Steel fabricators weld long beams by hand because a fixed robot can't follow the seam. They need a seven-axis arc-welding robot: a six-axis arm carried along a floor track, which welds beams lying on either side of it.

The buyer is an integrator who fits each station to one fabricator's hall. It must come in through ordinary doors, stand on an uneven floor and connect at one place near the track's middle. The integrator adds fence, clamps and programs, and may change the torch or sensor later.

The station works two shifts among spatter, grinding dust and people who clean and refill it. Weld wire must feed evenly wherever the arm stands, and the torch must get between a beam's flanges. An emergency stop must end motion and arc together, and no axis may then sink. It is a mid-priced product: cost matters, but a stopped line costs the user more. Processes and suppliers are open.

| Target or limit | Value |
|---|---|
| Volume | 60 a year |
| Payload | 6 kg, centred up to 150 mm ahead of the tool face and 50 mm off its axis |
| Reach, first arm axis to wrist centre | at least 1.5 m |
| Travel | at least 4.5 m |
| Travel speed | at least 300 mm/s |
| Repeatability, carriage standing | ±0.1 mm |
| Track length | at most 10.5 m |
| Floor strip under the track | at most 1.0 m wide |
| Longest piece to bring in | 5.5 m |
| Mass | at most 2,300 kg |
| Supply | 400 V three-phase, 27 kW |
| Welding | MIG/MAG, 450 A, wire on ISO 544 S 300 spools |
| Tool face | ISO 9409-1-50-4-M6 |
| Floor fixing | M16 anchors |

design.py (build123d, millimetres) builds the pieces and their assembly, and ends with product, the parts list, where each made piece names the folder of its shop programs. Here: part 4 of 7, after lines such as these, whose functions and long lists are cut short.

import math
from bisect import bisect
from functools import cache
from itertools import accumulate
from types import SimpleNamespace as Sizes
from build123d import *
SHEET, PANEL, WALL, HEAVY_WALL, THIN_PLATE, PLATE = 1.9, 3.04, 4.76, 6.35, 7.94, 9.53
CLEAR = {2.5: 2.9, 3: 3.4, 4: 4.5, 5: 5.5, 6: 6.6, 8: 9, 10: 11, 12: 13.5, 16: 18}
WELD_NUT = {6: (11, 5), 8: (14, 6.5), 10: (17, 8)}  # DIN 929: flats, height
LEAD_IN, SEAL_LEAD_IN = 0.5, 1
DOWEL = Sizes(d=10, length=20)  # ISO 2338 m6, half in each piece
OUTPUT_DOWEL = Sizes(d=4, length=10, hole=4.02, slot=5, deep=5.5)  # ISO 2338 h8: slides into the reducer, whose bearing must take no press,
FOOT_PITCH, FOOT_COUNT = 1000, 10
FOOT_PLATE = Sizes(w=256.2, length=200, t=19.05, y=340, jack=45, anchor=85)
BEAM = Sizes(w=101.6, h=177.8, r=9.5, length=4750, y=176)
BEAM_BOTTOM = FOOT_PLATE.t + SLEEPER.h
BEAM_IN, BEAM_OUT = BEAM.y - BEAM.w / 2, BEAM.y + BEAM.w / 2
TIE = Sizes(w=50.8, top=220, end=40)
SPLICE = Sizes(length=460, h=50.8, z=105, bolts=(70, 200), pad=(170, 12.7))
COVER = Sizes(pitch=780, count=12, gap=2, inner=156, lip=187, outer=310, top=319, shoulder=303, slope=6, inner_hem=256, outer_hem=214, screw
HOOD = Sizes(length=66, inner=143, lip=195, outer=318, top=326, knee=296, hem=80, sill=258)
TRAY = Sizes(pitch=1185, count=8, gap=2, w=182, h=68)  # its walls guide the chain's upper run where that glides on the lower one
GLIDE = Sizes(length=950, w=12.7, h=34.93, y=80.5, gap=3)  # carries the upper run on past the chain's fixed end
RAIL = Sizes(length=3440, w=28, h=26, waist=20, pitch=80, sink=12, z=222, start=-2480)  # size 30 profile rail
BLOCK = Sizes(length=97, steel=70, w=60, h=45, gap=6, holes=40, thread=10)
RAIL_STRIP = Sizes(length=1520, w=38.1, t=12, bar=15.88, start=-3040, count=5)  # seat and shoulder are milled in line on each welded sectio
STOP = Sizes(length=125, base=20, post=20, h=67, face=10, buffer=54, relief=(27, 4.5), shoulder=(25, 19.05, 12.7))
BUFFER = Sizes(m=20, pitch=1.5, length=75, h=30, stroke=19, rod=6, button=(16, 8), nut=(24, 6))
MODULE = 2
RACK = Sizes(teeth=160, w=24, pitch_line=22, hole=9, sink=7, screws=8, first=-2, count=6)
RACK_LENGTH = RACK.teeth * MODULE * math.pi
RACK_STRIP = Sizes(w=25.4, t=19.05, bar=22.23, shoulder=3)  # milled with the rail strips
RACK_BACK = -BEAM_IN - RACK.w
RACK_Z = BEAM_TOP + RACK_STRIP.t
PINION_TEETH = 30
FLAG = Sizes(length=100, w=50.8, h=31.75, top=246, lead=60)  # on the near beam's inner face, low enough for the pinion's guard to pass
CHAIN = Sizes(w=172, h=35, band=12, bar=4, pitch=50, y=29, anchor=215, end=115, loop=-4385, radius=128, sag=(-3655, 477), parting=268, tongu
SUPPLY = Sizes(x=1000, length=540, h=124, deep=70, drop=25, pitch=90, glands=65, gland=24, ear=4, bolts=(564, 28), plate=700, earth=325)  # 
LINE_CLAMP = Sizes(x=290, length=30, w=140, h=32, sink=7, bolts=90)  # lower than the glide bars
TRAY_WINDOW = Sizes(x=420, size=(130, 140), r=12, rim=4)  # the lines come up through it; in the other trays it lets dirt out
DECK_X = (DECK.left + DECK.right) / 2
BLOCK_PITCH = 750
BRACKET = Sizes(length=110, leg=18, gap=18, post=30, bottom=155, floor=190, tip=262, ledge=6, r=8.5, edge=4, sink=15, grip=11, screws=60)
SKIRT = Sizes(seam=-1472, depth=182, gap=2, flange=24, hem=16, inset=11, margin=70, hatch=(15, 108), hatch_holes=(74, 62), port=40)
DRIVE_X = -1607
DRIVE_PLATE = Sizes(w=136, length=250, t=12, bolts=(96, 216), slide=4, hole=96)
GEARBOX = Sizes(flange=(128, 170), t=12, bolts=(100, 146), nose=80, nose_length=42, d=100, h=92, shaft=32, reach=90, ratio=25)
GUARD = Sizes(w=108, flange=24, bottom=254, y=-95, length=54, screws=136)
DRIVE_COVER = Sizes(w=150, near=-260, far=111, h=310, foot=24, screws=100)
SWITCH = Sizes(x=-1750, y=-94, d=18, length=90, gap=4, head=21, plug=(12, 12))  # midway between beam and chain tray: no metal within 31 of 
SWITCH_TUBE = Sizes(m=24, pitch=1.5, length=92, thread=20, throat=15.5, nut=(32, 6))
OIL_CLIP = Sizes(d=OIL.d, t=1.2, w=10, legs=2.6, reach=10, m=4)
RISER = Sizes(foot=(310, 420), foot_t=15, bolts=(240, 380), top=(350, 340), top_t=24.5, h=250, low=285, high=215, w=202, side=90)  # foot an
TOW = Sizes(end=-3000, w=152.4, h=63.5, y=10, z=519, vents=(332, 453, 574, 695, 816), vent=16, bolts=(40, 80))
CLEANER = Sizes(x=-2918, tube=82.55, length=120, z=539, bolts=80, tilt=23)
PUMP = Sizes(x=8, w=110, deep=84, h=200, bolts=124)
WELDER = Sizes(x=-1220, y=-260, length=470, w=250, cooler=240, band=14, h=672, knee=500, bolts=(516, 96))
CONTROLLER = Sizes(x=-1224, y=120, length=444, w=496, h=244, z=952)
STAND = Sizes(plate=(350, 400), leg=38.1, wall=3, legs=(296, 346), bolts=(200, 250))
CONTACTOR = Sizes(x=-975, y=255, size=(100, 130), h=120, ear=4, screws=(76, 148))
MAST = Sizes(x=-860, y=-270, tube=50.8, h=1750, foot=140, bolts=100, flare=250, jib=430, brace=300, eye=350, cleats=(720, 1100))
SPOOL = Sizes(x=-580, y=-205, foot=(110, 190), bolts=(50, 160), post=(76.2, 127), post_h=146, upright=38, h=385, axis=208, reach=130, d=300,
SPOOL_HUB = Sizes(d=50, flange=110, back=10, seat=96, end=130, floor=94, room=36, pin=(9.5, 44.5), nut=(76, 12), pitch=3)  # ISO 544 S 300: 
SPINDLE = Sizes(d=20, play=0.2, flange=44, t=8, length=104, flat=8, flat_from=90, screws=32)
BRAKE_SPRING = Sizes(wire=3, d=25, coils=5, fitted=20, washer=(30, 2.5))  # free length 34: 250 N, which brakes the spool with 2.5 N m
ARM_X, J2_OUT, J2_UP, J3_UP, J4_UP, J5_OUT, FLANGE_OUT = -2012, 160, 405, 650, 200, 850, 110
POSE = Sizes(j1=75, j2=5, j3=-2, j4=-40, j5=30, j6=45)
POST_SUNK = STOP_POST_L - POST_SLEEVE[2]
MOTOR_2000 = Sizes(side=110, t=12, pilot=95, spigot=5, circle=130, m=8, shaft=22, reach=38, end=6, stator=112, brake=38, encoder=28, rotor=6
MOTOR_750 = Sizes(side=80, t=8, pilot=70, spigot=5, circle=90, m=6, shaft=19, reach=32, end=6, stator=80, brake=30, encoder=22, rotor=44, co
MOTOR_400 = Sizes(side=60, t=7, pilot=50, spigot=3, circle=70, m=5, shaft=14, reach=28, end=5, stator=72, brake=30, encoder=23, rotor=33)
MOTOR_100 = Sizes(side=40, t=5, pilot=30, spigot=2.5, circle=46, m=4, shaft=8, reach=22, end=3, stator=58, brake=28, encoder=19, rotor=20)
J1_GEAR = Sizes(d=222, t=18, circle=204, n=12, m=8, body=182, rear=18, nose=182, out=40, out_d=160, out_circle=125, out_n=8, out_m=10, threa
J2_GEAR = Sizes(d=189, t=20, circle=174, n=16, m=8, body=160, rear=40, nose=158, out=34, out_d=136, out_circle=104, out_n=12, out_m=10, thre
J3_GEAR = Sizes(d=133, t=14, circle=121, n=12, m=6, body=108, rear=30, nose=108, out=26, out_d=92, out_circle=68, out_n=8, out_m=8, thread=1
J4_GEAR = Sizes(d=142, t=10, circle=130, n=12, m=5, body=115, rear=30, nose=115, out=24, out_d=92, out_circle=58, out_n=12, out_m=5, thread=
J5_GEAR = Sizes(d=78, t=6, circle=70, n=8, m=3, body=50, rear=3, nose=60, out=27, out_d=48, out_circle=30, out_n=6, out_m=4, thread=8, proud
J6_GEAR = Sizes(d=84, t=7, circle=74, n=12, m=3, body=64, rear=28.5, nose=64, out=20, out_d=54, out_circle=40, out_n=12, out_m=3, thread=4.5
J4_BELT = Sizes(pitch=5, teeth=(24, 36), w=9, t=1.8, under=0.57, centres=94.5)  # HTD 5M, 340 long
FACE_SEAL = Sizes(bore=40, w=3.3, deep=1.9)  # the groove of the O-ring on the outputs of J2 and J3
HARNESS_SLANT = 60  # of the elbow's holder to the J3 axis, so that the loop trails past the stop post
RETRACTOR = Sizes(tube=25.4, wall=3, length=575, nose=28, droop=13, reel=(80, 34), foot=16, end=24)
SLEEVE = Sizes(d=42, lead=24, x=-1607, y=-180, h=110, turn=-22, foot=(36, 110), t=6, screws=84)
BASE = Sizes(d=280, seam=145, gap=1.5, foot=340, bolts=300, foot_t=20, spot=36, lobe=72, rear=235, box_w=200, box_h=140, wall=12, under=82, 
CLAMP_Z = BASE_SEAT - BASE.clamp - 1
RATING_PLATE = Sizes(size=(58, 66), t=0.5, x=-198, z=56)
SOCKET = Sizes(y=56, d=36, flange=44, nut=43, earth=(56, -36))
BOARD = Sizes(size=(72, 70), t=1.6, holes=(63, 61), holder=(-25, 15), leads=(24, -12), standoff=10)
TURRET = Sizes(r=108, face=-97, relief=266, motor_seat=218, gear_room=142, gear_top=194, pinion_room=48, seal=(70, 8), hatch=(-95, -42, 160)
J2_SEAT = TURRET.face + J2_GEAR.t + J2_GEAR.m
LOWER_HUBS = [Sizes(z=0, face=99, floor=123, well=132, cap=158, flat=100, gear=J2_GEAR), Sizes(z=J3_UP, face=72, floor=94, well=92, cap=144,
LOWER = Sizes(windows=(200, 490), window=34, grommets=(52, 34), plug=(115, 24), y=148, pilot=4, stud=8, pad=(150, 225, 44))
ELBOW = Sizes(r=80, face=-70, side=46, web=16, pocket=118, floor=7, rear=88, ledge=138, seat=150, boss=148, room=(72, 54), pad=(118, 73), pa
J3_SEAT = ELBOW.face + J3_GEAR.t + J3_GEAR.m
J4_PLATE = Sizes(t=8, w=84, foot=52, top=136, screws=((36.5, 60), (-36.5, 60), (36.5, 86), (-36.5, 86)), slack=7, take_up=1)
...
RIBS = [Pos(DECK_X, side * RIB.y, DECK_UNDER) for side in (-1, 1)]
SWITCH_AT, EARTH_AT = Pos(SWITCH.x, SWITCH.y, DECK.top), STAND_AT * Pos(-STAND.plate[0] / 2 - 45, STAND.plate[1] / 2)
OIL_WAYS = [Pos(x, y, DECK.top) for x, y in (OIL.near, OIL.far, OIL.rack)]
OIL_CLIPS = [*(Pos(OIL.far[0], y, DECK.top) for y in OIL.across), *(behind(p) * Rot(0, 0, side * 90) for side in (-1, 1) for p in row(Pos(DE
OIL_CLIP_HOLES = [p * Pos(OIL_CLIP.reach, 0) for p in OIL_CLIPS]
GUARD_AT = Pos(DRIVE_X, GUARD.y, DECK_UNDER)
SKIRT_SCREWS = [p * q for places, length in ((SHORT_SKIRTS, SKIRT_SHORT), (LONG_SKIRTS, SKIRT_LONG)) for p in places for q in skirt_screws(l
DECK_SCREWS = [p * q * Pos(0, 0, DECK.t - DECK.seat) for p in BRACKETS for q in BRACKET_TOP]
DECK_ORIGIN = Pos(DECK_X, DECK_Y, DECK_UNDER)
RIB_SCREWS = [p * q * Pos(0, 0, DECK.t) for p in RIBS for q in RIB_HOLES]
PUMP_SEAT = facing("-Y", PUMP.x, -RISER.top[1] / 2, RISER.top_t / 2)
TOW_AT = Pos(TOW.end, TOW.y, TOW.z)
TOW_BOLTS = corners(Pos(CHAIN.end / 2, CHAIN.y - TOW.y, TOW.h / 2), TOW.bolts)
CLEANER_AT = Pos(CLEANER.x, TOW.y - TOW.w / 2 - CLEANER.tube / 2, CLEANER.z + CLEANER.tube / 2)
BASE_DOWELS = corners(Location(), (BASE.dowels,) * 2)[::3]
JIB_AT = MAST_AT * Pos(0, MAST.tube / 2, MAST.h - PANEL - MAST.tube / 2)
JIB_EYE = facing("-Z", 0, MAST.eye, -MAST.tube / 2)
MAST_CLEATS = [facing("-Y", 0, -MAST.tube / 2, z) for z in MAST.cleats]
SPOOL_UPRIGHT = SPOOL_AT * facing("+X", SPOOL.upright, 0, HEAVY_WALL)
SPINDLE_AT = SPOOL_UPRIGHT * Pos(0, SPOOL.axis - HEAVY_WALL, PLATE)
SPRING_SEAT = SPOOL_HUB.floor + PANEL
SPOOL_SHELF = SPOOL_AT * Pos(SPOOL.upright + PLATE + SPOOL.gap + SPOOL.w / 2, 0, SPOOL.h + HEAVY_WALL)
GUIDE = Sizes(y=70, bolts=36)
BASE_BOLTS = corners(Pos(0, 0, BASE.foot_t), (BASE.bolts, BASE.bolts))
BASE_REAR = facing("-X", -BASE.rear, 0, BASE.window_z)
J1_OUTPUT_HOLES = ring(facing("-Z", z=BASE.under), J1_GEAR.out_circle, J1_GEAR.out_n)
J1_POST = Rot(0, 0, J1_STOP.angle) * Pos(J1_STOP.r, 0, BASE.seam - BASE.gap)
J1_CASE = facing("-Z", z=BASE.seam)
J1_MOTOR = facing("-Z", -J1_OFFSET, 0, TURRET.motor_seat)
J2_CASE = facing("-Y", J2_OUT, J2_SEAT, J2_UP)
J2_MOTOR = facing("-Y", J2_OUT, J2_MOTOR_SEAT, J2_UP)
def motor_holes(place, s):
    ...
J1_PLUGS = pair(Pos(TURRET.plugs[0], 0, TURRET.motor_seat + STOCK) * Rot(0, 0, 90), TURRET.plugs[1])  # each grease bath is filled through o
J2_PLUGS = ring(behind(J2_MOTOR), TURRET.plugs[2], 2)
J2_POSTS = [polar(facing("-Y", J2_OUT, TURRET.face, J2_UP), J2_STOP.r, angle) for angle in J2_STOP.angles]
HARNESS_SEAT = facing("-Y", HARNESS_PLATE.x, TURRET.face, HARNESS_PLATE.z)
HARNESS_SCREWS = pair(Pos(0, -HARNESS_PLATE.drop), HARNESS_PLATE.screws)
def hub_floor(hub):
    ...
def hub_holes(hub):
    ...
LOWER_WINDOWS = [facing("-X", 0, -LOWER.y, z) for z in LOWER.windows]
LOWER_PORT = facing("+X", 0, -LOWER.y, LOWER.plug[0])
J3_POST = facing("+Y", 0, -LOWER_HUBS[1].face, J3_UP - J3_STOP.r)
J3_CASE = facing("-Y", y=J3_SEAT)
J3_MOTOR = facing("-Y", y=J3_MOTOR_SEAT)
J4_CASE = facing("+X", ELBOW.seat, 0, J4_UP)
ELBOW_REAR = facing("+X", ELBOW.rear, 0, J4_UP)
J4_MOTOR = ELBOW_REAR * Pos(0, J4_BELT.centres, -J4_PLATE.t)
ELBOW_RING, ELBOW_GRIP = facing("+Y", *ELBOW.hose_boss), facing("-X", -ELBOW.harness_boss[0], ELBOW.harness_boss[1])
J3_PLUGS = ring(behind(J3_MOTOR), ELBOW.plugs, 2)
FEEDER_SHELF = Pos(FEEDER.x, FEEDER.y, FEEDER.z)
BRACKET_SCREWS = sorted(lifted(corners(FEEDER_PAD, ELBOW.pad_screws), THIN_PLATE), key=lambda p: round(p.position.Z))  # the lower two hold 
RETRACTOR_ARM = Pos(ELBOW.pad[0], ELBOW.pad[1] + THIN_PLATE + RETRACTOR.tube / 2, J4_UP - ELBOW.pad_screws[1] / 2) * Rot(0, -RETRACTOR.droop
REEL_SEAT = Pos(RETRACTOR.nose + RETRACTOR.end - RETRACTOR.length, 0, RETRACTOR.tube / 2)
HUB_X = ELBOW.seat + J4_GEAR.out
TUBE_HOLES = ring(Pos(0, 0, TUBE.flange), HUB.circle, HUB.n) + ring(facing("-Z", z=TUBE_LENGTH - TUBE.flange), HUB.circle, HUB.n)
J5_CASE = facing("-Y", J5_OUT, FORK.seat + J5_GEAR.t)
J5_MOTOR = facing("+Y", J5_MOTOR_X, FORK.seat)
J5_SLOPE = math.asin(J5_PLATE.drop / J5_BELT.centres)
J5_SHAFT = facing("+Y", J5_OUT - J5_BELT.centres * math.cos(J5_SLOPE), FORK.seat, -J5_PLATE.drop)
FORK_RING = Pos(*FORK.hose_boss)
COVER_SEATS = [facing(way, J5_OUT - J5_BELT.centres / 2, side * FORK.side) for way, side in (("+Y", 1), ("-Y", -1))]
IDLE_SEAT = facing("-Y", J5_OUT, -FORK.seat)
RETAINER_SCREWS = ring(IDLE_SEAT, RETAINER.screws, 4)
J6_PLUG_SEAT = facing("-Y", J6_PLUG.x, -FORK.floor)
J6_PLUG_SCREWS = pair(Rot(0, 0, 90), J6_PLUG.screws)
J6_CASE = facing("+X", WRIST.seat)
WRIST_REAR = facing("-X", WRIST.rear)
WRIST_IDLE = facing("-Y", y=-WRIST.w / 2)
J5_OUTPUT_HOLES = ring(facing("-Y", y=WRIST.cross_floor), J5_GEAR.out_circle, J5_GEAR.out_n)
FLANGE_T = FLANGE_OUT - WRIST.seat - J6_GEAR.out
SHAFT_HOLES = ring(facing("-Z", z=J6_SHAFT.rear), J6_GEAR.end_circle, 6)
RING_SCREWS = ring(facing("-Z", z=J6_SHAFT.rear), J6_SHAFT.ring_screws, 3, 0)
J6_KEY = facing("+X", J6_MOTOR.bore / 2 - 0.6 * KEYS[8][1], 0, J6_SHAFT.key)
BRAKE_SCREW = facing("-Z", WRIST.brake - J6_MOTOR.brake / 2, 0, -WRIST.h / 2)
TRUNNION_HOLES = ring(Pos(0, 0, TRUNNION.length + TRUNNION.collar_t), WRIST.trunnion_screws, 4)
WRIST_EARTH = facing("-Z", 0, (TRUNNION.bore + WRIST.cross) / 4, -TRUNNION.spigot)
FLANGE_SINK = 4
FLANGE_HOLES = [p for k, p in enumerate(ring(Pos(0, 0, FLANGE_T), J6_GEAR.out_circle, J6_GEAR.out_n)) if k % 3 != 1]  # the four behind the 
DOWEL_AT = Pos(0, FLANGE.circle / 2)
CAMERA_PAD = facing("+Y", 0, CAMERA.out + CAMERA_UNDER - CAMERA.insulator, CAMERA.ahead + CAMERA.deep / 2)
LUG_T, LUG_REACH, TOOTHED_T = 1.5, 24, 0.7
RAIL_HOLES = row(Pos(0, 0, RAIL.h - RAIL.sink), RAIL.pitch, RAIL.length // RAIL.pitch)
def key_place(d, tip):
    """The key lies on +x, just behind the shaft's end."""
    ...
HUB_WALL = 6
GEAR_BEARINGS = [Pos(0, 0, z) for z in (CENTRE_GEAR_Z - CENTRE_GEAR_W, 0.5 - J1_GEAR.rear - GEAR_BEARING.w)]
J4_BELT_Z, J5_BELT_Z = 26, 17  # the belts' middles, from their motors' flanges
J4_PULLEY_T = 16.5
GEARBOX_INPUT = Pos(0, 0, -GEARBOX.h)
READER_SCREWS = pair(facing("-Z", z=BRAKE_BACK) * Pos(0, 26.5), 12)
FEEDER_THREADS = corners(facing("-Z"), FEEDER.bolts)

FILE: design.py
WELDER_REAR = [facing("+X", WELDER.length / 2, y, z) for y, z in ((-70, 600), (-80, 300), (60, 620))]  # gas, mains, control
WELDER_SOCKETS = [facing("-X", 4 - WELDER.length / 2, y, z) for y in (60, -60) for z in (310, 430)]  # torch, feeder, work, remote
WELDER_COUPLINGS = [facing("-X", -WELDER.length / 2, y, 190) for y in (-80, -45)]

def welder_side(inset):
    """The source's side: its control panel leans back."""
    x, top = WELDER.length / 2, WELDER.h
    return [(inset - x, 14), (x, 14), (x, top - inset, 8), (52 + inset - x, top - inset, 8), (inset - x, WELDER.knee - inset / 5, 8)]


def make_cooler():
    x, y = WELDER.length / 2, WELDER.w / 2
    with BuildPart() as cooler:
        pad(Pos(14, 0, 14), oblong((WELDER.length - 28, WELDER.w - 6)), WELDER.cooler - 14)
        for side in (-1, 1):
            pad(Pos(0, side * WELDER.bolts[1] / 2), oblong((WELDER.bolts[0] + 24, 30), 6), 14)
            for k in (0, 1):
                with BuildSketch(facing("+Y", 22 + 78 * k, side * (y - 3), 124)):
                    with GridLocations(0, 13, 1, 12):
                        Rectangle(54, 7)
                extrude(amount=4, both=True, mode=CUT)
        drill(corners(Pos(0, 0, 14), WELDER.bolts), CLEAR[8], 14)
    return cooler.part


def make_power_source():
    with BuildPart() as source:
        pad(facing("-Y"), welder_side(28), WELDER.w / 2 - 3, both=True)
        split(bisect_by=Plane.XY.offset(WELDER.cooler + WELDER.band))
        boss(WELDER_REAR, 26, 14)
        drill([facing("+X", WELDER.length / 2, 20, 400)], 130, 4)
        for way, side in (("-Y", -1), ("+Y", 1)):  # the side panels' screws
            for place in spots(facing(way, 0, side * (WELDER.w / 2 - 3), WELDER.cooler + WELDER.band + 12), [(x, 0) for x in (-190, 10, 215)]):
                spin([(0, 0), (10, 0), (8, 2.5), (0, 2.5)], place)
    return source.part


def make_welder_frame():
    """Front bezel, lid and belt of the set, with its panel, sockets and hose couplings."""
    x, y = WELDER.length / 2, WELDER.w / 2
    with BuildPart() as frame:
        pad(facing("-Y"), welder_side(0), y, both=True)
        chamfer(frame.faces().sort_by(Axis.Z)[-1].edges().filter_by(Axis.X), 6)
        pad(facing("-Y"), [(28 - x, 0), (x + 10, 0), (x + 10, WELDER.h - 28), *welder_side(28)[3:]], y, CUT, both=True)
        pad(Pos(0, 0, WELDER.cooler), oblong((WELDER.length, WELDER.w)), WELDER.band)
        pad(Pos(26, 0, WELDER.h), oblong((WELDER.length - 90, WELDER.w - 70), 16), 10, taper=30)
        pad(facing("-X", -x, 0, 370), oblong((WELDER.w - 50, 200), 10), -4, CUT)
        boss(WELDER_SOCKETS, 30, 20)
        boss(WELDER_COUPLINGS, 18, 16)
        for at_x, size in ((-140, (40, 70)), (-55, (70, 90))):  # the lid's lifting eye and plate lie sunk
            pad(Pos(at_x, 0, WELDER.h + 10), oblong(size, 5), -3, CUT)
    return frame.part


CONTROLLER_THREADS = corners(facing("-Z"), STAND.bolts)
CONTROLLER_PLUGS = [facing("-Z", x, y) for x in (-45, 0, 45) for y in (-65, 0, 65)] + [facing("-Z", 22.5, y) for y in (32.5, -32.5)] + [facing("-Z", -22.5, 32.5)]
STOP_BUTTON = facing("+X", CONTROLLER.length / 2, -190, 195)


def make_controller():
    s = CONTROLLER
    with BuildPart() as case:
        Box(s.length, s.w, s.h, align=UP)
        fillet(case.edges().filter_by(Axis.X), 5)
        for side in (-1, 1):
            with BuildSketch(facing("+Y", 8, side * s.w / 2, s.h / 2)):
                with GridLocations(18, 50, 19, 4):
                    Rectangle(10, 42)
            extrude(amount=3, both=True, mode=CUT)
        pad(facing("+X", s.length / 2 - 34, 0, s.h / 2), oblong((s.w + 2, s.h + 2)), 2, CUT)
        pad(facing("+X", s.length / 2 - 34, 0, s.h / 2), oblong((s.w - 4, s.h - 4)), 2)
        boss([*CONTROLLER_PLUGS, facing("+X", s.length / 2, -190, 70)], 30, 16)
        pad(facing("+X", s.length / 2, 60, 165), oblong((260, 90), 5), -3, CUT)
        drill(CONTROLLER_THREADS, 8, 16)
        for place in corners(Pos(-14, 0, s.h), (s.length - 76, s.w - 70)):  # the lid's screws
            spin([(0, 0), (18, 0), (14, 4), (0, 4)], place)
    return case.part


CONTACTOR_GLANDS = [facing("-X", -CONTACTOR.size[0] / 2, -38, 26), facing("-X", -CONTACTOR.size[0] / 2, 0, 30), facing("-Y", 0, -CONTACTOR.size[1] / 2, 70)]  # mains in, coils, mains out


def make_contactor():
    """Two contactors in series, in a box: the safety relay cuts the welding source's mains with them."""
    s = CONTACTOR
    with BuildPart() as box:
        pad(Location(), oblong((s.size[0], s.screws[1] + 16), 6), s.ear)
        pad(Location(), oblong(s.size, 6), s.h)
        boss(CONTACTOR_GLANDS, 26, 14)
        drill(corners(Pos(0, 0, s.ear), s.screws), CLEAR[6], s.ear)
    return box.part


def make_stop_button():
    with BuildPart() as button:
        spin([(0, 0), (30, 0), (30, 12), (22, 12), (22, 20), (40, 22), (40, 32, 6), (0, 32)])
    return button.part


CLEANER_LEAN = Pos(66, 0, 128) * Rot(0, -CLEANER.tilt, 0)
CLEANER_HOLES = pair(CLEANER_LEAN * facing("+Y", 2, 30, 35), 30)
CUTTER_HOLES = [CLEANER_LEAN * facing("-X", -30, 2, z) for z in (172, 222)]
CUTTER_WALL = 12


def make_cleaner_stand():
    with BuildPart() as stand:
        pad(Location(), oblong((CLEANER.length - 6, CLEANER.tube - 16), 5), 8)
        pad(facing("-Y", y=30), [(-54, 8), (54, 8), (54, 40), (96, 141), (72, 196), (24, 176), (-54, 70, 70)], 10)
        drill(CLEANER_HOLES, CLEAR[8], 10)
        drill(pair(Pos(0, 0, 8), CLEANER.bolts), CLEAR[8], 8)
    return stand.part


def make_cleaner():
    """Reamer station, leaning on its quadrant, with its air motor and valves hanging below."""
    with BuildPart() as cleaner:
        pad(CLEANER_LEAN * facing("-Y", y=20), [(-30, 0), (34, 0), (34, 285, 6), (-30, 285, 6)], 62)
        pad(CLEANER_LEAN * facing("-Y", y=100), [(34, -20), (62, -20), (92, 110, 60), (68, 280, 10), (34, 280)], 105)
        pad(CLEANER_LEAN * facing("-Y", y=90), [(20, 0), (20, -130, 15), (60, -130, 15), (62, 0)], 58)
        for z, size in ((245, (16, 16)), (185, (36, 60)), (118, (44, 34)), (45, (24, 24))):
            pad(CLEANER_LEAN * facing("-Y", 2, -42, z), oblong(size, 6), 6)
        for x, y, z, d in ((-4, -26, -150, 26), (26, -26, -110, 28), (52, -6, -70, 22)):
            boss([CLEANER_LEAN * Pos(x, y, z)], d, 5 - z)
        drill(lifted(CLEANER_HOLES, -10), 8, 14)
        drill(CUTTER_HOLES, 6, 15)
    return cleaner.part


def make_wire_cutter():
    with BuildPart() as cutter:
        pad(CLEANER_LEAN * facing("-Y", y=30), [(-30, 150), (-30, 272), (-100, 272), (-128, 240), (-128, 135), (-66, 135), (-66, 150)], 68)
        boss([CLEANER_LEAN * facing("-Y", -58, -38, 195)], 44, 8)
        drill(row(CLEANER_LEAN * facing("-Y", -78, -38, 250), 18, 3), 12, 8)
        boss([CLEANER_LEAN * Pos(-48, -8, 60)], 32, 90)
        boss(CUTTER_HOLES, CLEAR[6], CUTTER_WALL, CUT)
        boss(lifted(CUTTER_HOLES, CUTTER_WALL), 11, 100, CUT)
    return cutter.part


def make_oil_pump():
    """Its ears lie on z = 0, and y is up."""
    with BuildPart() as pump:
        pad(Location(), oblong((PUMP.bolts + 18, 24), 8), 4)
        pad(Pos(0, -38), oblong((PUMP.w - 6, 96), 6), PUMP.deep)
        pad(Pos(-16, -38, PUMP.deep), oblong((44, 26), 3), -2, CUT)
        boss([facing("+Y", 36, -64, PUMP.deep + 4)], 34, 24)
        drill(pair(Pos(0, 0, 4), PUMP.bolts), CLEAR[6], 4)
    return pump.part


def make_oil_tank():
    with BuildPart() as tank:
        pad(facing("-Y", 0, -86, PUMP.deep / 2), oblong((PUMP.w - 6, PUMP.deep), 12), PUMP.h - 96, taper=2)
    return tank.part


def make_spool():
    with BuildPart() as spool:
        spin([(SPOOL.bore, 0), (SPOOL.d, 0), (SPOOL.d, 5), (SPOOL.wound, 5), (SPOOL.wound, SPOOL.w - 5), (SPOOL.d, SPOOL.w - 5), (SPOOL.d, SPOOL.w), (SPOOL.bore, SPOOL.w)])
        boss(ring(Location(), 136, 6), 52, SPOOL.w, CUT)
        boss([Pos(SPOOL_HUB.pin[1], 0)], SPOOL_HUB.pin[0] + 0.5, SPOOL.w, CUT)
    return spool.part


def make_spool_hub():
    """In the spindle's frame; its pin drives the spool, and its nut holds one of any standard width."""
    s = SPOOL_HUB
    with BuildPart() as hub:
        spin([(SPINDLE.d, s.back), (s.flange, s.back), (s.flange, SPOOL.gap), (s.d, SPOOL.gap), (s.d, s.end - 1), (s.d - 2, s.end), (s.room, s.end), (s.room, s.floor), (SPINDLE.d, s.floor)])
        boss([Pos(s.pin[1], 0, SPOOL.gap)], s.pin[0], 12)
    return hub.part


def make_hub_nut():
    d, h = SPOOL_HUB.nut
    with BuildPart() as hand_nut:
        spin([(SPOOL_HUB.d, 0), (d, 0), (d, h, 2), (SPOOL_HUB.d, h)])
        boss(ring(Pos(0, 0, 3), d + 6, 8), 16, h, CUT)
    return hand_nut.part


def make_brake_spring():
    """As fitted, with its ends ground flat."""
    s = BRAKE_SPRING
    with BuildPart() as spring:
        with BuildLine():
            coil = Helix(s.fitted / s.coils, s.fitted, s.d / 2)
        with BuildSketch(Plane(coil @ 0, z_dir=coil % 0)):
            Circle(s.wire / 2)
        sweep(is_frenet=True)
        split(bisect_by=Plane.XY)
        split(bisect_by=Plane.XY.offset(s.fitted), keep=Keep.BOTTOM)
    return spring.part


def make_straightener():
    """Guide tube and five-roll straightener, with its setting screw; foot and inlet nozzle insulate the live wire."""
    with BuildPart() as unit:
        pad(Location(), oblong((GUIDE.bolts + 14, 30), 5), 6)
        spin([(0, 6), (24, 6), (24, 40), (18, 44), (18, 95), (26, 98), (26, 130), (0, 130)])
        pad(Pos(-8, 0, 130), oblong((64, 36), 4), 104)
        boss([facing("-Y", -8 + 12 * (-1) ** k, -18, 148 + 17 * k) for k in range(5)], 20, 9)
        spin([(0, 0), (8, 0), (8, 18), (22, 18), (22, 28), (0, 28)], facing("-X", -40, 0, 152))
        boss([Pos(0, 0, 234)], 16, 14)
        boss([facing("-Z")], 10, 14)
        drill([Pos(0, 0, 248)], 3, 262)
        drill(pair(Pos(0, 0, 6), GUIDE.bolts), CLEAR[5], 6)
    return unit.part


def make_proximity_switch():
    with BuildPart() as switch:
        d, barrel = SWITCH.plug[0], SWITCH.length - SWITCH.plug[1]
        spin([(0, 0), (SWITCH.d, 0), (SWITCH.d, barrel), (d, barrel), (d, SWITCH.length), (0, SWITCH.length)])
    return switch.part


def make_switch_tube():
    """Holds the limit switch, screwed home against a shoulder, below the deck; screwed up or down from above, it sets the gap to the flags."""
    s, shoulder = SWITCH_TUBE, SWITCH.length - SWITCH.plug[1] - SWITCH.head
    with BuildPart() as tube:
        spin([(SWITCH.d, 0), (s.m, 0), (s.m, s.length), (s.throat, s.length), (s.throat, shoulder), (SWITCH.d + 0.5, shoulder), (SWITCH.d + 0.5, s.thread), (SWITCH.d, s.thread)])
        for side in (-1, 1):
            pad(Pos(side * (s.m / 2 + 1), 0, s.length), oblong((4, s.m)), -6, CUT)
    return tube.part


def make_socket():
    """Keyed panel socket with its plug on."""
    with BuildPart() as socket:
        spin([(0, -18), (SOCKET.d - 6, -18), (SOCKET.d - 6, -10), (SOCKET.d, -10), (SOCKET.d, 0), (SOCKET.flange, 0), (SOCKET.flange, 3), (SOCKET.d, 3), (SOCKET.d, 10), (SOCKET.d + 8, 10), (SOCKET.d + 8, 26), (SOCKET.d, 28), (SOCKET.d - 8, 44), (0, 44)])
    return socket.part


# ---------------------------------------------------------------- Frames of the links and drives
BASE_AT = RISER_AT * Pos(0, 0, RISER.h) * Rot(0, 0, 180)
TURRET_AT = BASE_AT * Rot(0, 0, POSE.j1)
LOWER_AT = TURRET_AT * Pos(J2_OUT, 0, J2_UP) * Rot(0, POSE.j2, 0)
ELBOW_AT = LOWER_AT * Pos(0, 0, J3_UP) * Rot(0, POSE.j3, 0)
FORK_AT = ELBOW_AT * Pos(0, 0, J4_UP) * Rot(POSE.j4, 0, 0)
WRIST_AT = FORK_AT * Pos(J5_OUT, 0, 0) * Rot(0, POSE.j5, 0)
J6_AXIS = WRIST_AT * facing("+X")
FLANGE_AT = WRIST_AT * J6_CASE * Pos(0, 0, J6_GEAR.out) * Rot(0, 0, POSE.j6)
TOOL_AT = FLANGE_AT * Pos(0, 0, FLANGE_T)
TORCH_AT = TOOL_AT * Pos(0, 0, CAMERA.plate)
CAMERA_AT = TOOL_AT * Pos(0, CAMERA.out, CAMERA.ahead)
PINION_R = PINION_TEETH * MODULE / 2
GEARBOX_AT = behind(DRIVE * Pos(0, 0, DRIVE_PLATE.t))
PINION_AT = GEARBOX_AT * Rot(0, 0, 90 + math.degrees((DRIVE_X - MODULE * math.pi / 2) / PINION_R))
MAIN_MOTORS = [GEARBOX_AT * GEARBOX_INPUT * Rot(0, 0, 90), TURRET_AT * J1_MOTOR * Rot(0, 0, 90), TURRET_AT * J2_MOTOR]  # track, J1, J2
MAIN_ROTORS = [MAIN_MOTORS[0], TURRET_AT * J1_MOTOR, MAIN_MOTORS[2]]
J3_DRIVE, J4_DRIVE, J5_DRIVE = ELBOW_AT * J3_MOTOR, ELBOW_AT * J4_MOTOR, FORK_AT * J5_SHAFT
J1_UNIT, J2_UNIT, J3_UNIT, J4_UNIT, J5_UNIT, J6_UNIT = TURRET_AT * J1_CASE, TURRET_AT * J2_CASE, ELBOW_AT * J3_CASE, ELBOW_AT * J4_CASE, FORK_AT * J5_CASE, WRIST_AT * J6_CASE
J4_INPUT = J4_UNIT * Pos(0, 0, -J4_GEAR.end)
J5_INPUT = FORK_AT * facing("+Y", J5_OUT, FORK.seat)
HUB_AT = FORK_AT * facing("+X", HUB_X)
TUBE_AT = HUB_AT * Pos(0, 0, HUB.length)
IDLE_BEARING = FORK_AT * facing("-Y", J5_OUT, FORK.bearing[2] - FORK.seat)
PLATE_AT = BASE_AT * BASE_REAR
BOX_SIDE = BASE_AT * facing("+Y", 0, BASE.box_w / 2 + 4, -STOCK) * Rot(math.degrees(math.atan(DRAFT)), 0, 0)
BOARD_AT = behind(PLATE_AT * Pos(0, 0, -BOARD.standoff))
RISER_TOP = RISER_AT * Pos(0, 0, RISER.h - RISER.top_t)
CONTROLLER_AT = Pos(CONTROLLER.x, CONTROLLER.y, CONTROLLER.z)
GUIDE_AT = SPOOL_SHELF * Pos(0, GUIDE.y)
CHAIN_END = Pos(CHAIN.anchor - CHAIN.end / 2, CHAIN.y, TIE.top)
SUPPLY_AT = facing("+Y", SUPPLY.x, BEAM_OUT + SPLICE.pad[1], SPLICE.z)
LINE_CLAMP_AT, TRAY_WINDOW_AT = (Pos(s.x, CHAIN.y, TIE.top + SHEET) for s in (LINE_CLAMP, TRAY_WINDOW))
SWITCH_FACE = Pos(SWITCH.x, SWITCH.y, FLAG.top + SWITCH.gap)
EARTH_SPOTS = [SUPPLY_AT * Pos(SUPPLY.earth, 0), EARTH_AT * Rot(0, 0, 180), PLATE_AT * Pos(*SOCKET.earth, PANEL) * Rot(0, 0, 180)]  # on the bed, the deck and the connector plate
EARTH_LUGS = lifted(EARTH_SPOTS, TOOTHED_T)
MAST_NUTS = [MAST_AT * Pos(0, 0, PLATE) * p for p in MAST_CLEATS]
BALANCER_AT = JIB_AT * JIB_EYE * Pos(0, 0, WELD_NUT[8][1])
MAIN_POSTS = [BASE_AT * J1_POST, *(TURRET_AT * p for p in J2_POSTS)]
TRUNNION_AT = WRIST_AT * WRIST_IDLE
WRIST_LUG = TRUNNION_AT * WRIST_EARTH * Rot(0, 0, -30)
LEAD_BUSH_AT = TRUNNION_AT * Pos(0, 0, TRUNNION.length + TRUNNION.collar_t)
J6_PLUG_AT = FORK_AT * J6_PLUG_SEAT
REEL_AT = ELBOW_AT * RETRACTOR_ARM * REEL_SEAT
HOSE_RINGS = [place * Rot(0, 0, 90) for place in (ELBOW_AT * ELBOW_RING, FORK_AT * FORK_RING)]
HARNESS_GRIP = ELBOW_AT * ELBOW_GRIP * Rot(0, 0, 90 + HARNESS_SLANT)
SOCKETS = pair(PLATE_AT * Pos(0, 0, PANEL), 2 * SOCKET.y)  # power, signals
HUB_FACES = [LOWER_AT * facing("+Y", 0, -hub.face - LOWER.pilot, hub.z) for hub in LOWER_HUBS]

BOTH_SIDES = (Rot(0, 0, 180), Location())  # near, far
FOOT_XS = [(k - (FOOT_COUNT - 1) / 2) * FOOT_PITCH for k in range(FOOT_COUNT)]
TIE_XS = [min(max(k * TRAY.pitch, TIE.end), BEAM.length - TIE.end) for k in range(TRAY.count // 2 + 1)]
FEET = [Pos(x, 0, 0) * side * Pos(0, FOOT_PLATE.y) for side in BOTH_SIDES for x in FOOT_XS]
BEAM_FACES = [facing(way, 0, side * BEAM_OUT, RAIL.z) for way, side in (("-Y", -1), ("+Y", 1))]
RAILS = [face * Pos(RAIL.start + (k + 0.5) * RAIL.length, 0, RAIL_STRIP.t) for face in BEAM_FACES for k in (0, 1)]
END_STOPS = [face * Pos(x, 0, RAIL_STRIP.t) * Rot(0, 0, turn) for x, turn in ((RAIL.start, 180), (RAIL.start + 2 * RAIL.length, 0)) for face in BEAM_FACES]
RACKS = [Pos((RACK.first + k + 0.5) * RACK_LENGTH, RACK_BACK, RACK_Z) for k in range(RACK.count)]
SPLICES = [facing(way, 0, side * (BEAM_OUT + SPLICE.pad[1]), SPLICE.z) for way, side in (("-Y", -1), ("+Y", 1))]
COVERS = [Pos((k + 0.5) * COVER.pitch, 0, 0) * side for side in BOTH_SIDES for k in range(-COVER.count // 2, COVER.count // 2)]
OVERHANG = BLOCK_PITCH + BRACKET.length / 2 + BUFFER.h - STOP.face
TRAVEL = (RAIL.start + OVERHANG - DECK_X, RAIL.start + 2 * RAIL.length - OVERHANG - DECK_X)


def on(frames, places):
    """Each of the places in each of the frames."""
    return [frame * place for frame in (frames if isinstance(frames, list) else [frames]) for place in places]


def motor_screws(frame, s):
    return on(frame, lifted(motor_holes(Location(), s), s.t))


def case_screws(frame, s):
    return on(frame, ring(Pos(0, 0, s.t), s.circle, s.n))


# Where each copy stands
at = {
    "Foot plate": FEET,
    "Sleeper": [Pos(x, 0, FOOT_PLATE.t) for x in FOOT_XS],
    "Beam": [end * Pos(-BEAM.length / 2, y, BEAM_BOTTOM) for end in BOTH_SIDES[::-1] for y in (-BEAM.y, BEAM.y)],
    "Cross tie": [Pos(side * x, 0, TIE.top) for side in (-1, 1) for x in TIE_XS],
    "Rail strip": [face * Pos(RAIL_STRIP.start + (k + 0.5) * RAIL_STRIP.length, 0) * turn for face, turn in zip(BEAM_FACES, BOTH_SIDES[::-1]) for k in range(RAIL_STRIP.count)],
    "Rack strip": lifted(RACKS, -RACK_STRIP.t),
    "Stop shoulder": on(END_STOPS, [Pos(STOP.face + STOP.length + STOP.shoulder[0] / 2, 0)]),
    "Switch flag": [Pos(SWITCH.x + x + side * (FLAG.length / 2 - FLAG.lead), FLAG.w / 2 - BEAM_IN, FLAG.top - FLAG.h) for x, side in zip(TRAVEL, (-1, 1))],
    "Cover support": [Pos(k * COVER.pitch / 2, 0, 0) * side for side in BOTH_SIDES for k in range(-COVER.count, COVER.count + 1)],
    "Chain tray": [Pos(side * (k + 0.5) * TRAY.pitch, CHAIN.y, TIE.top) * BOTH_SIDES[side > 0] for side in (-1, 1) for k in range(TRAY.count // 2)],
    "Glide bar": [Pos(CHAIN.anchor + GLIDE.gap + GLIDE.length / 2, CHAIN.y + side * GLIDE.y, TIE.top + SHEET) for side in (-1, 1)],
    "End plate": [end * facing("+X", BEAM.length) for end in BOTH_SIDES],
    "End hood": [Pos(end * (BEAM.length - HOOD.length / 2), 0, 0) * side for end in (-1, 1) for side in BOTH_SIDES],
    "Splice pad": [face * p for face in SPLICES for p in pair(Pos(0, 0, -SPLICE.pad[1]), sum(SPLICE.bolts))],
    "Supply plate": [SUPPLY_AT * Pos(0, 0, -SPLICE.pad[1])],
    "Splice plate": SPLICES,
    "Splice bolt": on(SPLICES, splice_bolts(Pos(0, 0, PLATE))),
    "Splice dowel": on(SPLICES, splice_dowels(Pos(0, 0, PLATE - DOWEL.length))),
    "Levelling screw": on(FEET, [JACK_AT * Pos(0, 0, 50 - FOOT_PLATE.t)]),
    "Levelling nut": on(FEET, [JACK_AT]),
    "Foot cover": FEET,
    "Foot cover screw": on(FEET, lifted(FOOT_SCREWS, SHEET)),
    "Guide rail": RAILS,
    "Rail screw": on(RAILS, RAIL_HOLES),
    "Rack": RACKS,
    "Rack screw": on(RACKS, rack_holes(RACK.w - RACK.sink)),
    "End stop": END_STOPS,
    "End stop screw": on(END_STOPS, STOP_HOLES),
    "Buffer": on(END_STOPS, [STOP_FACE]),
    "Buffer nut": on(END_STOPS, [behind(STOP_FACE * Pos(0, 0, -STOP.post))]),
    "Rail cover": COVERS,
    "Cover screw": on(COVERS, COVER_SCREWS),
    "Drag chain lower run": [Location()],
    "Drag chain upper run": [Location()],
    "Chain clamp": [CHAIN_END * Pos(0, 0, SHEET + CHAIN.h - WALL)],
    "Chain bolt, thread lock": corners(CHAIN_END * Pos(0, 0, SHEET + CHAIN.h), CHAIN.bolts),
    "Chain nut": corners(behind(CHAIN_END), CHAIN.bolts),
    "Supply block": [SUPPLY_AT],
    "Supply screw, thread lock": on(SUPPLY_AT, lifted(SUPPLY_HOLES, SUPPLY.ear)),
    "Earth washer": EARTH_SPOTS,
    "Earth lug": EARTH_LUGS,
    "Earth screw, thread lock": lifted(EARTH_LUGS, LUG_T),
    "Line clamp": [LINE_CLAMP_AT],
    "Line clamp screw, thread lock": on(LINE_CLAMP_AT, lifted(LINE_CLAMP_HOLES, LINE_CLAMP.h - LINE_CLAMP.sink)),
    "Tray nut": [behind(p) for p in on(LINE_CLAMP_AT, lifted(LINE_CLAMP_HOLES, -SHEET))],
    "Tray grommet": [TRAY_WINDOW_AT],
    "Guide block": on(BRACKETS, [facing("+Y", 0, -BLOCK.h, RAIL.z)]),
    "Block bracket": BRACKETS,
    "Block screw": on(BRACKETS, BLOCK_HOLES),
    "Deck": [DECK_ORIGIN],
    "Deck rib": RIBS,
    "Rib screw": RIB_SCREWS,
    "Pinion guard": [GUARD_AT],
    "Guard screw, thread lock": pair(behind(GUARD_AT * Pos(0, 0, -SHEET)), GUARD.screws),
    "Deck grommet": OIL_WAYS,
    "Oil clip": OIL_CLIPS,
    "Oil clip screw, thread lock": lifted(OIL_CLIP_HOLES, OIL_CLIP.legs),
    "Deck screw": DECK_SCREWS,
    "Short skirt": SHORT_SKIRTS,
    "Long skirt": LONG_SKIRTS,
    "Hatch nut": on(LONG_SKIRTS, corners(behind(SKIRT_HATCH * Pos(0, 0, -SHEET)), SKIRT.hatch_holes)),
    "Skirt screw, thread lock": lifted(SKIRT_SCREWS, SHEET),
    "Skirt hatch": on(LONG_SKIRTS, [SKIRT_HATCH]),
    "Hatch screw, thread lock": on(LONG_SKIRTS, corners(SKIRT_HATCH * Pos(0, 0, SHEET), SKIRT.hatch_holes)),
    "Drive plate": [DRIVE],
    "Drive plate screw": corners(DRIVE * Pos(0, 0, DRIVE_PLATE.t), DRIVE_PLATE.bolts),
    "Gearbox housing": [GEARBOX_AT],
    "Gearbox output shaft": [PINION_AT],
    "Gearbox sun gear": [MAIN_ROTORS[0]],
    "Gearbox screw": corners(DRIVE * Pos(0, 0, DRIVE_PLATE.t + GEARBOX.t), GEARBOX.bolts),
    "Track pinion": [PINION_AT],
    "Pinion key": [PINION_AT * key_place(GEARBOX.shaft, GEARBOX.reach)],
    "Pinion screw, thread lock": [PINION_AT * Pos(0, 0, GEARBOX.reach + 5)],
    "Main motor stator": MAIN_MOTORS,
    "Main motor rotor": MAIN_ROTORS,
    "Main motor brake": MAIN_MOTORS,
    "Main motor encoder": MAIN_MOTORS,
    "Main motor key": on(MAIN_ROTORS, [key_place(MOTOR_2000.shaft, MOTOR_2000.reach)]),
    "Main motor screw": motor_screws(MAIN_MOTORS, MOTOR_2000),
    "Main motor hub screw, thread lock": on(MAIN_ROTORS, [Pos(0, 0, MOTOR_2000.reach + HUB_WALL)]),
    "Drive hood": [DRIVE_BOX],
    "Drive side": [DRIVE_BOX * facing("+X", x) for x in (-DRIVE_COVER.w / 2, DRIVE_COVER.w / 2 - SHEET)],
    "Drive hood screw, thread lock": corners(DRIVE_BOX * Pos(0, 0, SHEET), DRIVE_BOX_SCREWS),
    "Sleeve holder": [SLEEVE_AT],
    "Sleeve holder screw": on(SLEEVE_AT, lifted(SLEEVE_SCREWS, SLEEVE.t)),
    "Sleeve holder nut": [behind(p) for p in on(SLEEVE_AT, lifted(SLEEVE_SCREWS, -SHEET))],
    "Limit switch": [SWITCH_FACE],
    "Switch tube": [SWITCH_FACE * Pos(0, 0, SWITCH.head)],
    "Switch tube nut": [SWITCH_AT],
    "Riser foot": [RISER_AT],
    "Riser face": [RISER_AT * side * facing("+Y", 0, RISER.w / 2 + PLATE, RISER.foot_t) * Rot(180, 0, 0) for side in BOTH_SIDES],
    "Riser side": [RISER_AT * facing("+X", x, 0, RISER.foot_t) for x in (-RISER.side - PLATE, RISER.side)],
    "Riser top": [RISER_TOP],
    "Riser screw": corners(RISER_AT * Pos(0, 0, RISER.foot_t), RISER.bolts),
    "Mount dowel": lifted(on(RISER_AT, RISER_DOWELS) + on(BASE_AT, BASE_DOWELS), -DOWEL.length / 2),
    "Tow arm": [TOW_AT],
    "Tow screw, thread lock": on(TOW_AT, TOW_BOLTS),
    "Tow arm grommet": [TOW_AT * facing("-Y", x, -TOW.w / 2, 10) for x in TOW.vents[:2]],
    "Cleaner mount": [CLEANER_AT],
    "Cleaner stand": [CLEANER_AT],
    "Torch cleaner": [CLEANER_AT],
    "Wire cutter": [CLEANER_AT],
    "Cutter screw": on(CLEANER_AT, lifted(CUTTER_HOLES, CUTTER_WALL)),
    "Cleaner screw, thread lock": pair(CLEANER_AT * Pos(0, 0, 8), CLEANER.bolts),
    "Cleaner nut": pair(behind(CLEANER_AT * Pos(0, 0, -HEAVY_WALL)), CLEANER.bolts),
    "Swivel screw": on(CLEANER_AT, CLEANER_HOLES),
    "Oil pump": [RISER_TOP * PUMP_SEAT],
    "Oil tank": [RISER_TOP * PUMP_SEAT],
    "Pump screw, thread lock": pair(RISER_TOP * PUMP_SEAT * Pos(0, 0, 4), PUMP.bolts),
    "Stand plate": [STAND_AT, CONTROLLER_AT * Pos(0, 0, -HEAVY_WALL)],
    "Stand leg": corners(STAND_AT * Pos(0, 0, HEAVY_WALL), STAND.legs),
    "Stand screw, thread lock": corners(STAND_AT * Pos(0, 0, HEAVY_WALL), STAND.bolts),
    "Controller": [CONTROLLER_AT],
    "Emergency stop button": [CONTROLLER_AT * STOP_BUTTON],
    "Controller screw, thread lock": on(CONTROLLER_AT, lifted(CONTROLLER_THREADS, HEAVY_WALL)),
    "Water cooler": [WELDER_AT],
    "Welding source": [WELDER_AT],
    "Welder bezel": [WELDER_AT],
    "Welder screw": corners(WELDER_AT * Pos(0, 0, 14), WELDER.bolts),
    "Weld contactor": [CONTACTOR_AT],
    "Contactor screw, thread lock": corners(CONTACTOR_AT * Pos(0, 0, CONTACTOR.ear), CONTACTOR.screws),
    "Mast foot": [MAST_AT],
    "Mast": [MAST_AT * Pos(0, 0, PLATE)],
    "Mast gusset": [MAST_AT * Rot(0, 0, turn) * facing("-Y", MAST.tube / 2, HEAVY_WALL / 2, PLATE) for turn in range(0, 360, 90)],

    "Mast cap": [MAST_AT * Pos(11, 0, MAST.h - PANEL)],
    "Jib": [JIB_AT],
    "Jib brace": [JIB_AT * facing("+X", -HEAVY_WALL / 2, 0, -MAST.tube / 2)],
    "Mast screw, thread lock": corners(MAST_AT * Pos(0, 0, PLATE), (MAST.bolts,) * 2),
    "Cleat nut": MAST_NUTS,
    "Cleat bolt, thread lock": lifted(MAST_NUTS, WELD_NUT[10][1]),
    "Jib nut": [JIB_AT * JIB_EYE],
    "Conduit balancer": [BALANCER_AT],
    "Spool foot": [SPOOL_AT],
    "Spool upright": [SPOOL_UPRIGHT],
    "Spool cheek": [SPOOL_AT * facing("-Y", SPOOL.upright, side * (SPOOL.post[1] / 2 - 12) + HEAVY_WALL / 2, HEAVY_WALL) for side in (-1, 1)],
    "Spool shelf": [SPOOL_SHELF * Pos(0, 0, -HEAVY_WALL)],
    "Spool foot screw, thread lock": corners(SPOOL_AT * Pos(0, 0, HEAVY_WALL), SPOOL.bolts),
    "Spindle": [SPINDLE_AT],
    "Spindle screw": ring(behind(SPINDLE_AT) * Pos(0, 0, PLATE), SPINDLE.screws, 4),
    "Brake lining": [SPINDLE_AT * Pos(0, 0, SPINDLE.t)],
    "Spool hub": [SPINDLE_AT],
    "Wire spool": [SPINDLE_AT * Pos(0, 0, SPOOL.gap)],
    "Hub nut": [SPINDLE_AT * Pos(0, 0, SPOOL.gap + SPOOL.w)],
    "Spool washer": [SPINDLE_AT * Pos(0, 0, SPOOL_HUB.floor)],
    "Brake spring": [SPINDLE_AT * Pos(0, 0, SPRING_SEAT)],
    "Spring washer": [SPINDLE_AT * Pos(0, 0, SPRING_SEAT + BRAKE_SPRING.fitted)],
    "Spool screw, thread lock": [SPINDLE_AT * Pos(0, 0, SPRING_SEAT + BRAKE_SPRING.fitted + BRAKE_SPRING.washer[1])],
    "Wire straightener": [GUIDE_AT],
    "Straightener screw": pair(GUIDE_AT * Pos(0, 0, 6), GUIDE.bolts),
    "Base": [BASE_AT],
    "Base bolt": on(BASE_AT, BASE_BOLTS),
    "Harness clamp": [BASE_AT * Pos(0, 0, CLAMP_Z)],
    "Rating plate": [BOX_SIDE * Pos(RATING_PLATE.x, -RATING_PLATE.z)],
    "Connector plate": [PLATE_AT],
    "Connector plate screw, thread lock": corners(PLATE_AT * Pos(0, 0, PANEL), BASE.screws),
    "Power socket": SOCKETS[:1],
    "Signal socket": SOCKETS[1:],
    "Socket nut": pair(behind(PLATE_AT), 2 * SOCKET.y),
    "Battery board": [BOARD_AT],
    "Board standoff": corners(behind(PLATE_AT), BOARD.holes),
    "Board screw": corners(BOARD_AT * Pos(0, 0, BOARD.t), BOARD.holes),
    "Main stop post": MAIN_POSTS,
    "Main stop sleeve": MAIN_POSTS,
    "Stop post": [LOWER_AT * J3_POST * Pos(0, 0, -POST_SUNK)],
    "Stop sleeve": [LOWER_AT * J3_POST],
    "Turret": [TURRET_AT],
    "J1 reducer case": [J1_UNIT],
    "J1 reducer output": [BASE_AT * J1_CASE],
    "J1 seal ring": [J1_UNIT * Pos(0, 0, -9.7)],
    "J1 case screw": case_screws(J1_UNIT, J1_GEAR),
    "J1 output screw": on(BASE_AT, J1_OUTPUT_HOLES),
    "J1 centre gear": [J1_UNIT],
    "Gear bearing inner ring": on(J1_UNIT, GEAR_BEARINGS),
    "Gear bearing outer ring": on(J1_UNIT, GEAR_BEARINGS),
    "J1 pinion": [MAIN_ROTORS[1]],
    "J1 shaft seal": [TURRET_AT * facing("-Z", z=TURRET.gear_top + TURRET.seal[1])],
    "Main motor seal ring": lifted(MAIN_MOTORS[1:], 0.4 * MOTOR_2000.cord),
    "Grease plug": [*on(TURRET_AT, J1_PLUGS + J2_PLUGS), *on(ELBOW_AT, J3_PLUGS)],
    "Harness plate": [TURRET_AT * HARNESS_SEAT],
    "Harness plate screw, thread lock": on(TURRET_AT * HARNESS_SEAT, lifted(HARNESS_SCREWS, PANEL)),
    "Harness bush": [TURRET_AT * HARNESS_SEAT * Pos(0, 0, PANEL)],
    "Lower arm": [LOWER_AT],
    "Output seal ring": lifted(HUB_FACES, -FACE_SEAL.deep / 2),
    "J2 reducer case": [J2_UNIT],
    "J2 reducer output": [LOWER_AT * facing("-Y", y=J2_SEAT)],
    "J2 seal ring": [J2_UNIT * Pos(0, 0, -9.7)],
    "J2 case screw": case_screws(J2_UNIT, J2_GEAR),
    "J2 output screw": on(LOWER_AT, hub_holes(LOWER_HUBS[0])),
    "J2 input gear": [MAIN_ROTORS[2]],
    "Shoulder cap post": [LOWER_AT * hub_floor(LOWER_HUBS[0])],
    "Shoulder cap": [LOWER_AT * facing("-Y", 0, -LOWER_HUBS[0].cap, LOWER_HUBS[0].z)],
    "Elbow cap post": [LOWER_AT * hub_floor(LOWER_HUBS[1])],
    "Elbow cap": [LOWER_AT * facing("-Y", 0, -LOWER_HUBS[1].cap, LOWER_HUBS[1].z)],
    "Hub cap screw, thread lock": [LOWER_AT * facing("-Y", 0, -hub.cap - PANEL, hub.z) for hub in LOWER_HUBS],
    "Arm grommet": [LOWER_AT * window * Pos(0, 0, z) for window, z in zip(LOWER_WINDOWS, LOWER.grommets)],
    "Core plug": [LOWER_AT * LOWER_PORT * Pos(0, 0, 78)],
    "Elbow": [ELBOW_AT],
    "J3 reducer case": [J3_UNIT],
    "J3 reducer output": [LOWER_AT * facing("-Y", 0, J3_SEAT, J3_UP)],
    "J3 seal ring": [J3_UNIT * Pos(0, 0, -9.7)],
    "J3 case screw": case_screws(J3_UNIT, J3_GEAR),
    "J3 output screw": on(LOWER_AT, hub_holes(LOWER_HUBS[1])),
    "J3 input gear": [J3_DRIVE],
    "J3 motor stator": [J3_DRIVE],
    "J3 motor rotor": [J3_DRIVE],
    "J3 motor brake": [J3_DRIVE],
    "J3 motor encoder": [J3_DRIVE],
    "J3 motor key": on(J3_DRIVE, [key_place(MOTOR_750.shaft, MOTOR_750.reach)]),
    "J3 motor screw": motor_screws(J3_DRIVE, MOTOR_750),
    "J3 motor hub screw, thread lock": on(J3_DRIVE, [Pos(0, 0, MOTOR_750.reach + HUB_WALL)]),
    "J3 motor seal ring": [J3_DRIVE * Pos(0, 0, 0.4 * MOTOR_750.cord)],
    "J4 reducer case": [J4_UNIT],
    "J4 reducer output": [FORK_AT * facing("+X", ELBOW.seat)],
    "J4 case screw": case_screws(J4_UNIT, J4_GEAR),
    "J4 output screw": ring(HUB_AT * Pos(0, 0, HUB.length - HUB.deep), J4_GEAR.out_circle, J4_GEAR.out_n),
    "J4 wave generator": [J4_UNIT],
    "J4 pulley": [J4_INPUT],
    "J4 pulley screw, thread lock": ring(behind(J4_INPUT) * Pos(0, 0, J4_PULLEY_T), J4_GEAR.end_circle, 6),
    "J4 belt": [J4_DRIVE * Pos(0, -J4_BELT.centres, J4_BELT_Z)],
    "J4 plate": [ELBOW_AT * ELBOW_REAR],
    "J4 plate screw": [ELBOW_AT * behind(p) for p in lifted(spots(ELBOW_REAR, J4_PLATE.screws), -J4_PLATE.t)],
    "J4 cover": [ELBOW_AT * ELBOW_REAR],
    "J4 cover screw": [ELBOW_AT * behind(p) for p in lifted(spots(ELBOW_REAR, J4_COVER.screws), -J4_PLATE.t)],
    "J4 liner": [ELBOW_AT * ELBOW_REAR * Pos(0, 0, J4_LINER.lip - J4_PLATE.t)],
    "J4 mouth ring": [ELBOW_AT * behind(ELBOW_REAR * Pos(0, 0, -J4_PLATE.t))],
    "J4 motor stator": [J4_DRIVE],
    "J4 motor rotor": [J4_DRIVE],
    "J4 motor brake": [J4_DRIVE],
    "J4 motor encoder": [J4_DRIVE],
    "J4 motor key": on(J4_DRIVE, [key_place(MOTOR_400.shaft, MOTOR_400.reach)]),
    "J4 motor screw": motor_screws(J4_DRIVE, MOTOR_400),
    "J4 motor hub screw, thread lock": on(J4_DRIVE, [Pos(0, 0, MOTOR_400.reach + MOTOR_400.end - 1)]),
    "J4 motor pulley": [J4_DRIVE],
    "Feeder bracket": [ELBOW_AT],
    "Feeder bracket screw, thread lock": on(ELBOW_AT, BRACKET_SCREWS[2:]),
    "Wire feeder": [ELBOW_AT * FEEDER_SHELF],
    "Feeder screw, thread lock": on(ELBOW_AT * FEEDER_SHELF, lifted(FEEDER_THREADS, THIN_PLATE)),
    "Retractor arm": [ELBOW_AT * RETRACTOR_ARM],
    "Retractor arm screw, thread lock": on(ELBOW_AT, lifted(BRACKET_SCREWS[:2], RETRACTOR.wall)),
    "Hose retractor": [REEL_AT],
    "Retractor screw, thread lock": [behind(REEL_AT * Pos(0, 0, -RETRACTOR.tube))],
    "Hose ring": HOSE_RINGS,
    "Harness holder": [HARNESS_GRIP],
    "Forearm hub": [HUB_AT],
    "Output dowel": lifted([HUB_AT * Pos(J4_GEAR.out_circle / 2, 0), FLANGE_AT * Pos(J6_GEAR.out_circle / 2, 0)], -OUTPUT_DOWEL.length / 2),
    "J4 liner bush": [HUB_AT * Pos(0, 0, HUB.length - HUB.deep - J4_LINER.bush[1])],
    "Forearm tube": [TUBE_AT],
    "Forearm screw": on(TUBE_AT, TUBE_HOLES),
    "Fork": [FORK_AT],
    "Cable guide": [FORK_AT],
    "J5 plate": [J5_DRIVE],
    "J5 plate screw": corners(FORK_AT * J5_MOTOR * Pos(0, 0, J5_PLATE.t), J5_PLATE.screws),
    "J5 motor stator": [J5_DRIVE],
    "J5 motor rotor": [J5_DRIVE],
    "J5 motor brake": [J5_DRIVE],
    "J5 motor encoder": [J5_DRIVE],
    "J5 motor screw": motor_screws(J5_DRIVE, MOTOR_100),
    "J5 wave generator": [J5_INPUT],
    "J5 key": on([J5_DRIVE, J5_INPUT], [key_place(MOTOR_100.shaft, MOTOR_100.reach)]),
    "J5 pulley": [J5_DRIVE, J5_INPUT],
    "J5 pulley screw, thread lock": lifted([J5_DRIVE, J5_INPUT], MOTOR_100.reach + MOTOR_100.end - 1),
    "J5 belt": [J5_INPUT * Pos(0, 0, J5_BELT_Z) * Rot(0, 0, 90 - math.degrees(J5_SLOPE))],
    "Side cover": on(FORK_AT, COVER_SEATS),
    "Side cover screw": on(on(FORK_AT, COVER_SEATS), corners(Pos(0, 0, SIDE_COVER.t - 4), SIDE_COVER.screws)),
    "Wrist body": [WRIST_AT],
    "J5 reducer case": [J5_UNIT],
    "J5 reducer output": [WRIST_AT * facing("-Y", y=FORK.seat + J5_GEAR.t)],
    "J5 case screw": ring(behind(J5_UNIT), J5_GEAR.circle, J5_GEAR.n),
    "J5 output screw": on(WRIST_AT, J5_OUTPUT_HOLES),
    "Idle bearing outer ring": [IDLE_BEARING],
    "Bearing retainer": [FORK_AT * IDLE_SEAT],
    "Retainer screw": on(FORK_AT, lifted(RETAINER_SCREWS, SHEET)),
    "J6 plug": [J6_PLUG_AT],
    "J6 plug screw, thread lock": on(J6_PLUG_AT, lifted(J6_PLUG_SCREWS, J6_PLUG.t)),
    "Idle bearing inner ring": [IDLE_BEARING],
    "Trunnion": [TRUNNION_AT],
    "Trunnion screw": on(TRUNNION_AT, TRUNNION_HOLES),
    "Trunnion grommet": [LEAD_BUSH_AT],
    "Wrist earth lug": [WRIST_LUG],
    "Wrist earth screw, thread lock": lifted([WRIST_LUG], LUG_T),
    "J6 motor stator": [J6_AXIS],
    "J6 motor rotor": [J6_AXIS * Pos(0, 0, WRIST.stator - 1)],
    "Rotor shaft": [J6_AXIS],
    "Rotor shaft screw": on(J6_AXIS, SHAFT_HOLES),
    "J6 key": [J6_AXIS * J6_KEY],
    "J6 brake": [J6_AXIS],
    "Brake set screw, thread lock": [WRIST_AT * BRAKE_SCREW],
    "J6 brake disc": [J6_AXIS],
    "J6 encoder ring": [J6_AXIS],
    "Ring screw, thread lock": on(J6_AXIS, lifted(RING_SCREWS, J6_SHAFT.web)),
    "J6 encoder reader": [J6_AXIS],
    "Reader screw": on(J6_AXIS, lifted(READER_SCREWS, 7)),
    "Wrist cap": [WRIST_AT * WRIST_REAR],
    "Wrist cap screw": ring(WRIST_AT * WRIST_REAR * Pos(0, 0, WRIST_CAP.t), WRIST.cap_screws, 4),
    "J6 liner": [J6_AXIS * Pos(0, 0, -WRIST_CAP.throat)],
    "J6 mouth ring": [WRIST_AT * WRIST_REAR * Pos(0, 0, WRIST_CAP.t)],
    "J6 reducer case": [J6_UNIT],
    "J6 reducer output": [FLANGE_AT * Pos(0, 0, -J6_GEAR.out)],
    "J6 case screw": case_screws(J6_UNIT, J6_GEAR),
    "J6 output screw": on(FLANGE_AT, lifted(FLANGE_HOLES, -FLANGE_SINK)),
    "J6 wave generator": [J6_UNIT],
    "Tool flange": [FLANGE_AT],
    "J6 liner bush": [TOOL_AT * Pos(0, 0, -FLANGE.deep - J6_LINER.bush[1] - LEAD_IN)],
    "Flange dowel": [TOOL_AT * DOWEL_AT * Pos(0, 0, -FLANGE.dowel_depth)],
    "Camera bracket": [TOOL_AT],
    "Camera insulator": [TOOL_AT * CAMERA_PAD],
    "Seam camera": [CAMERA_AT],
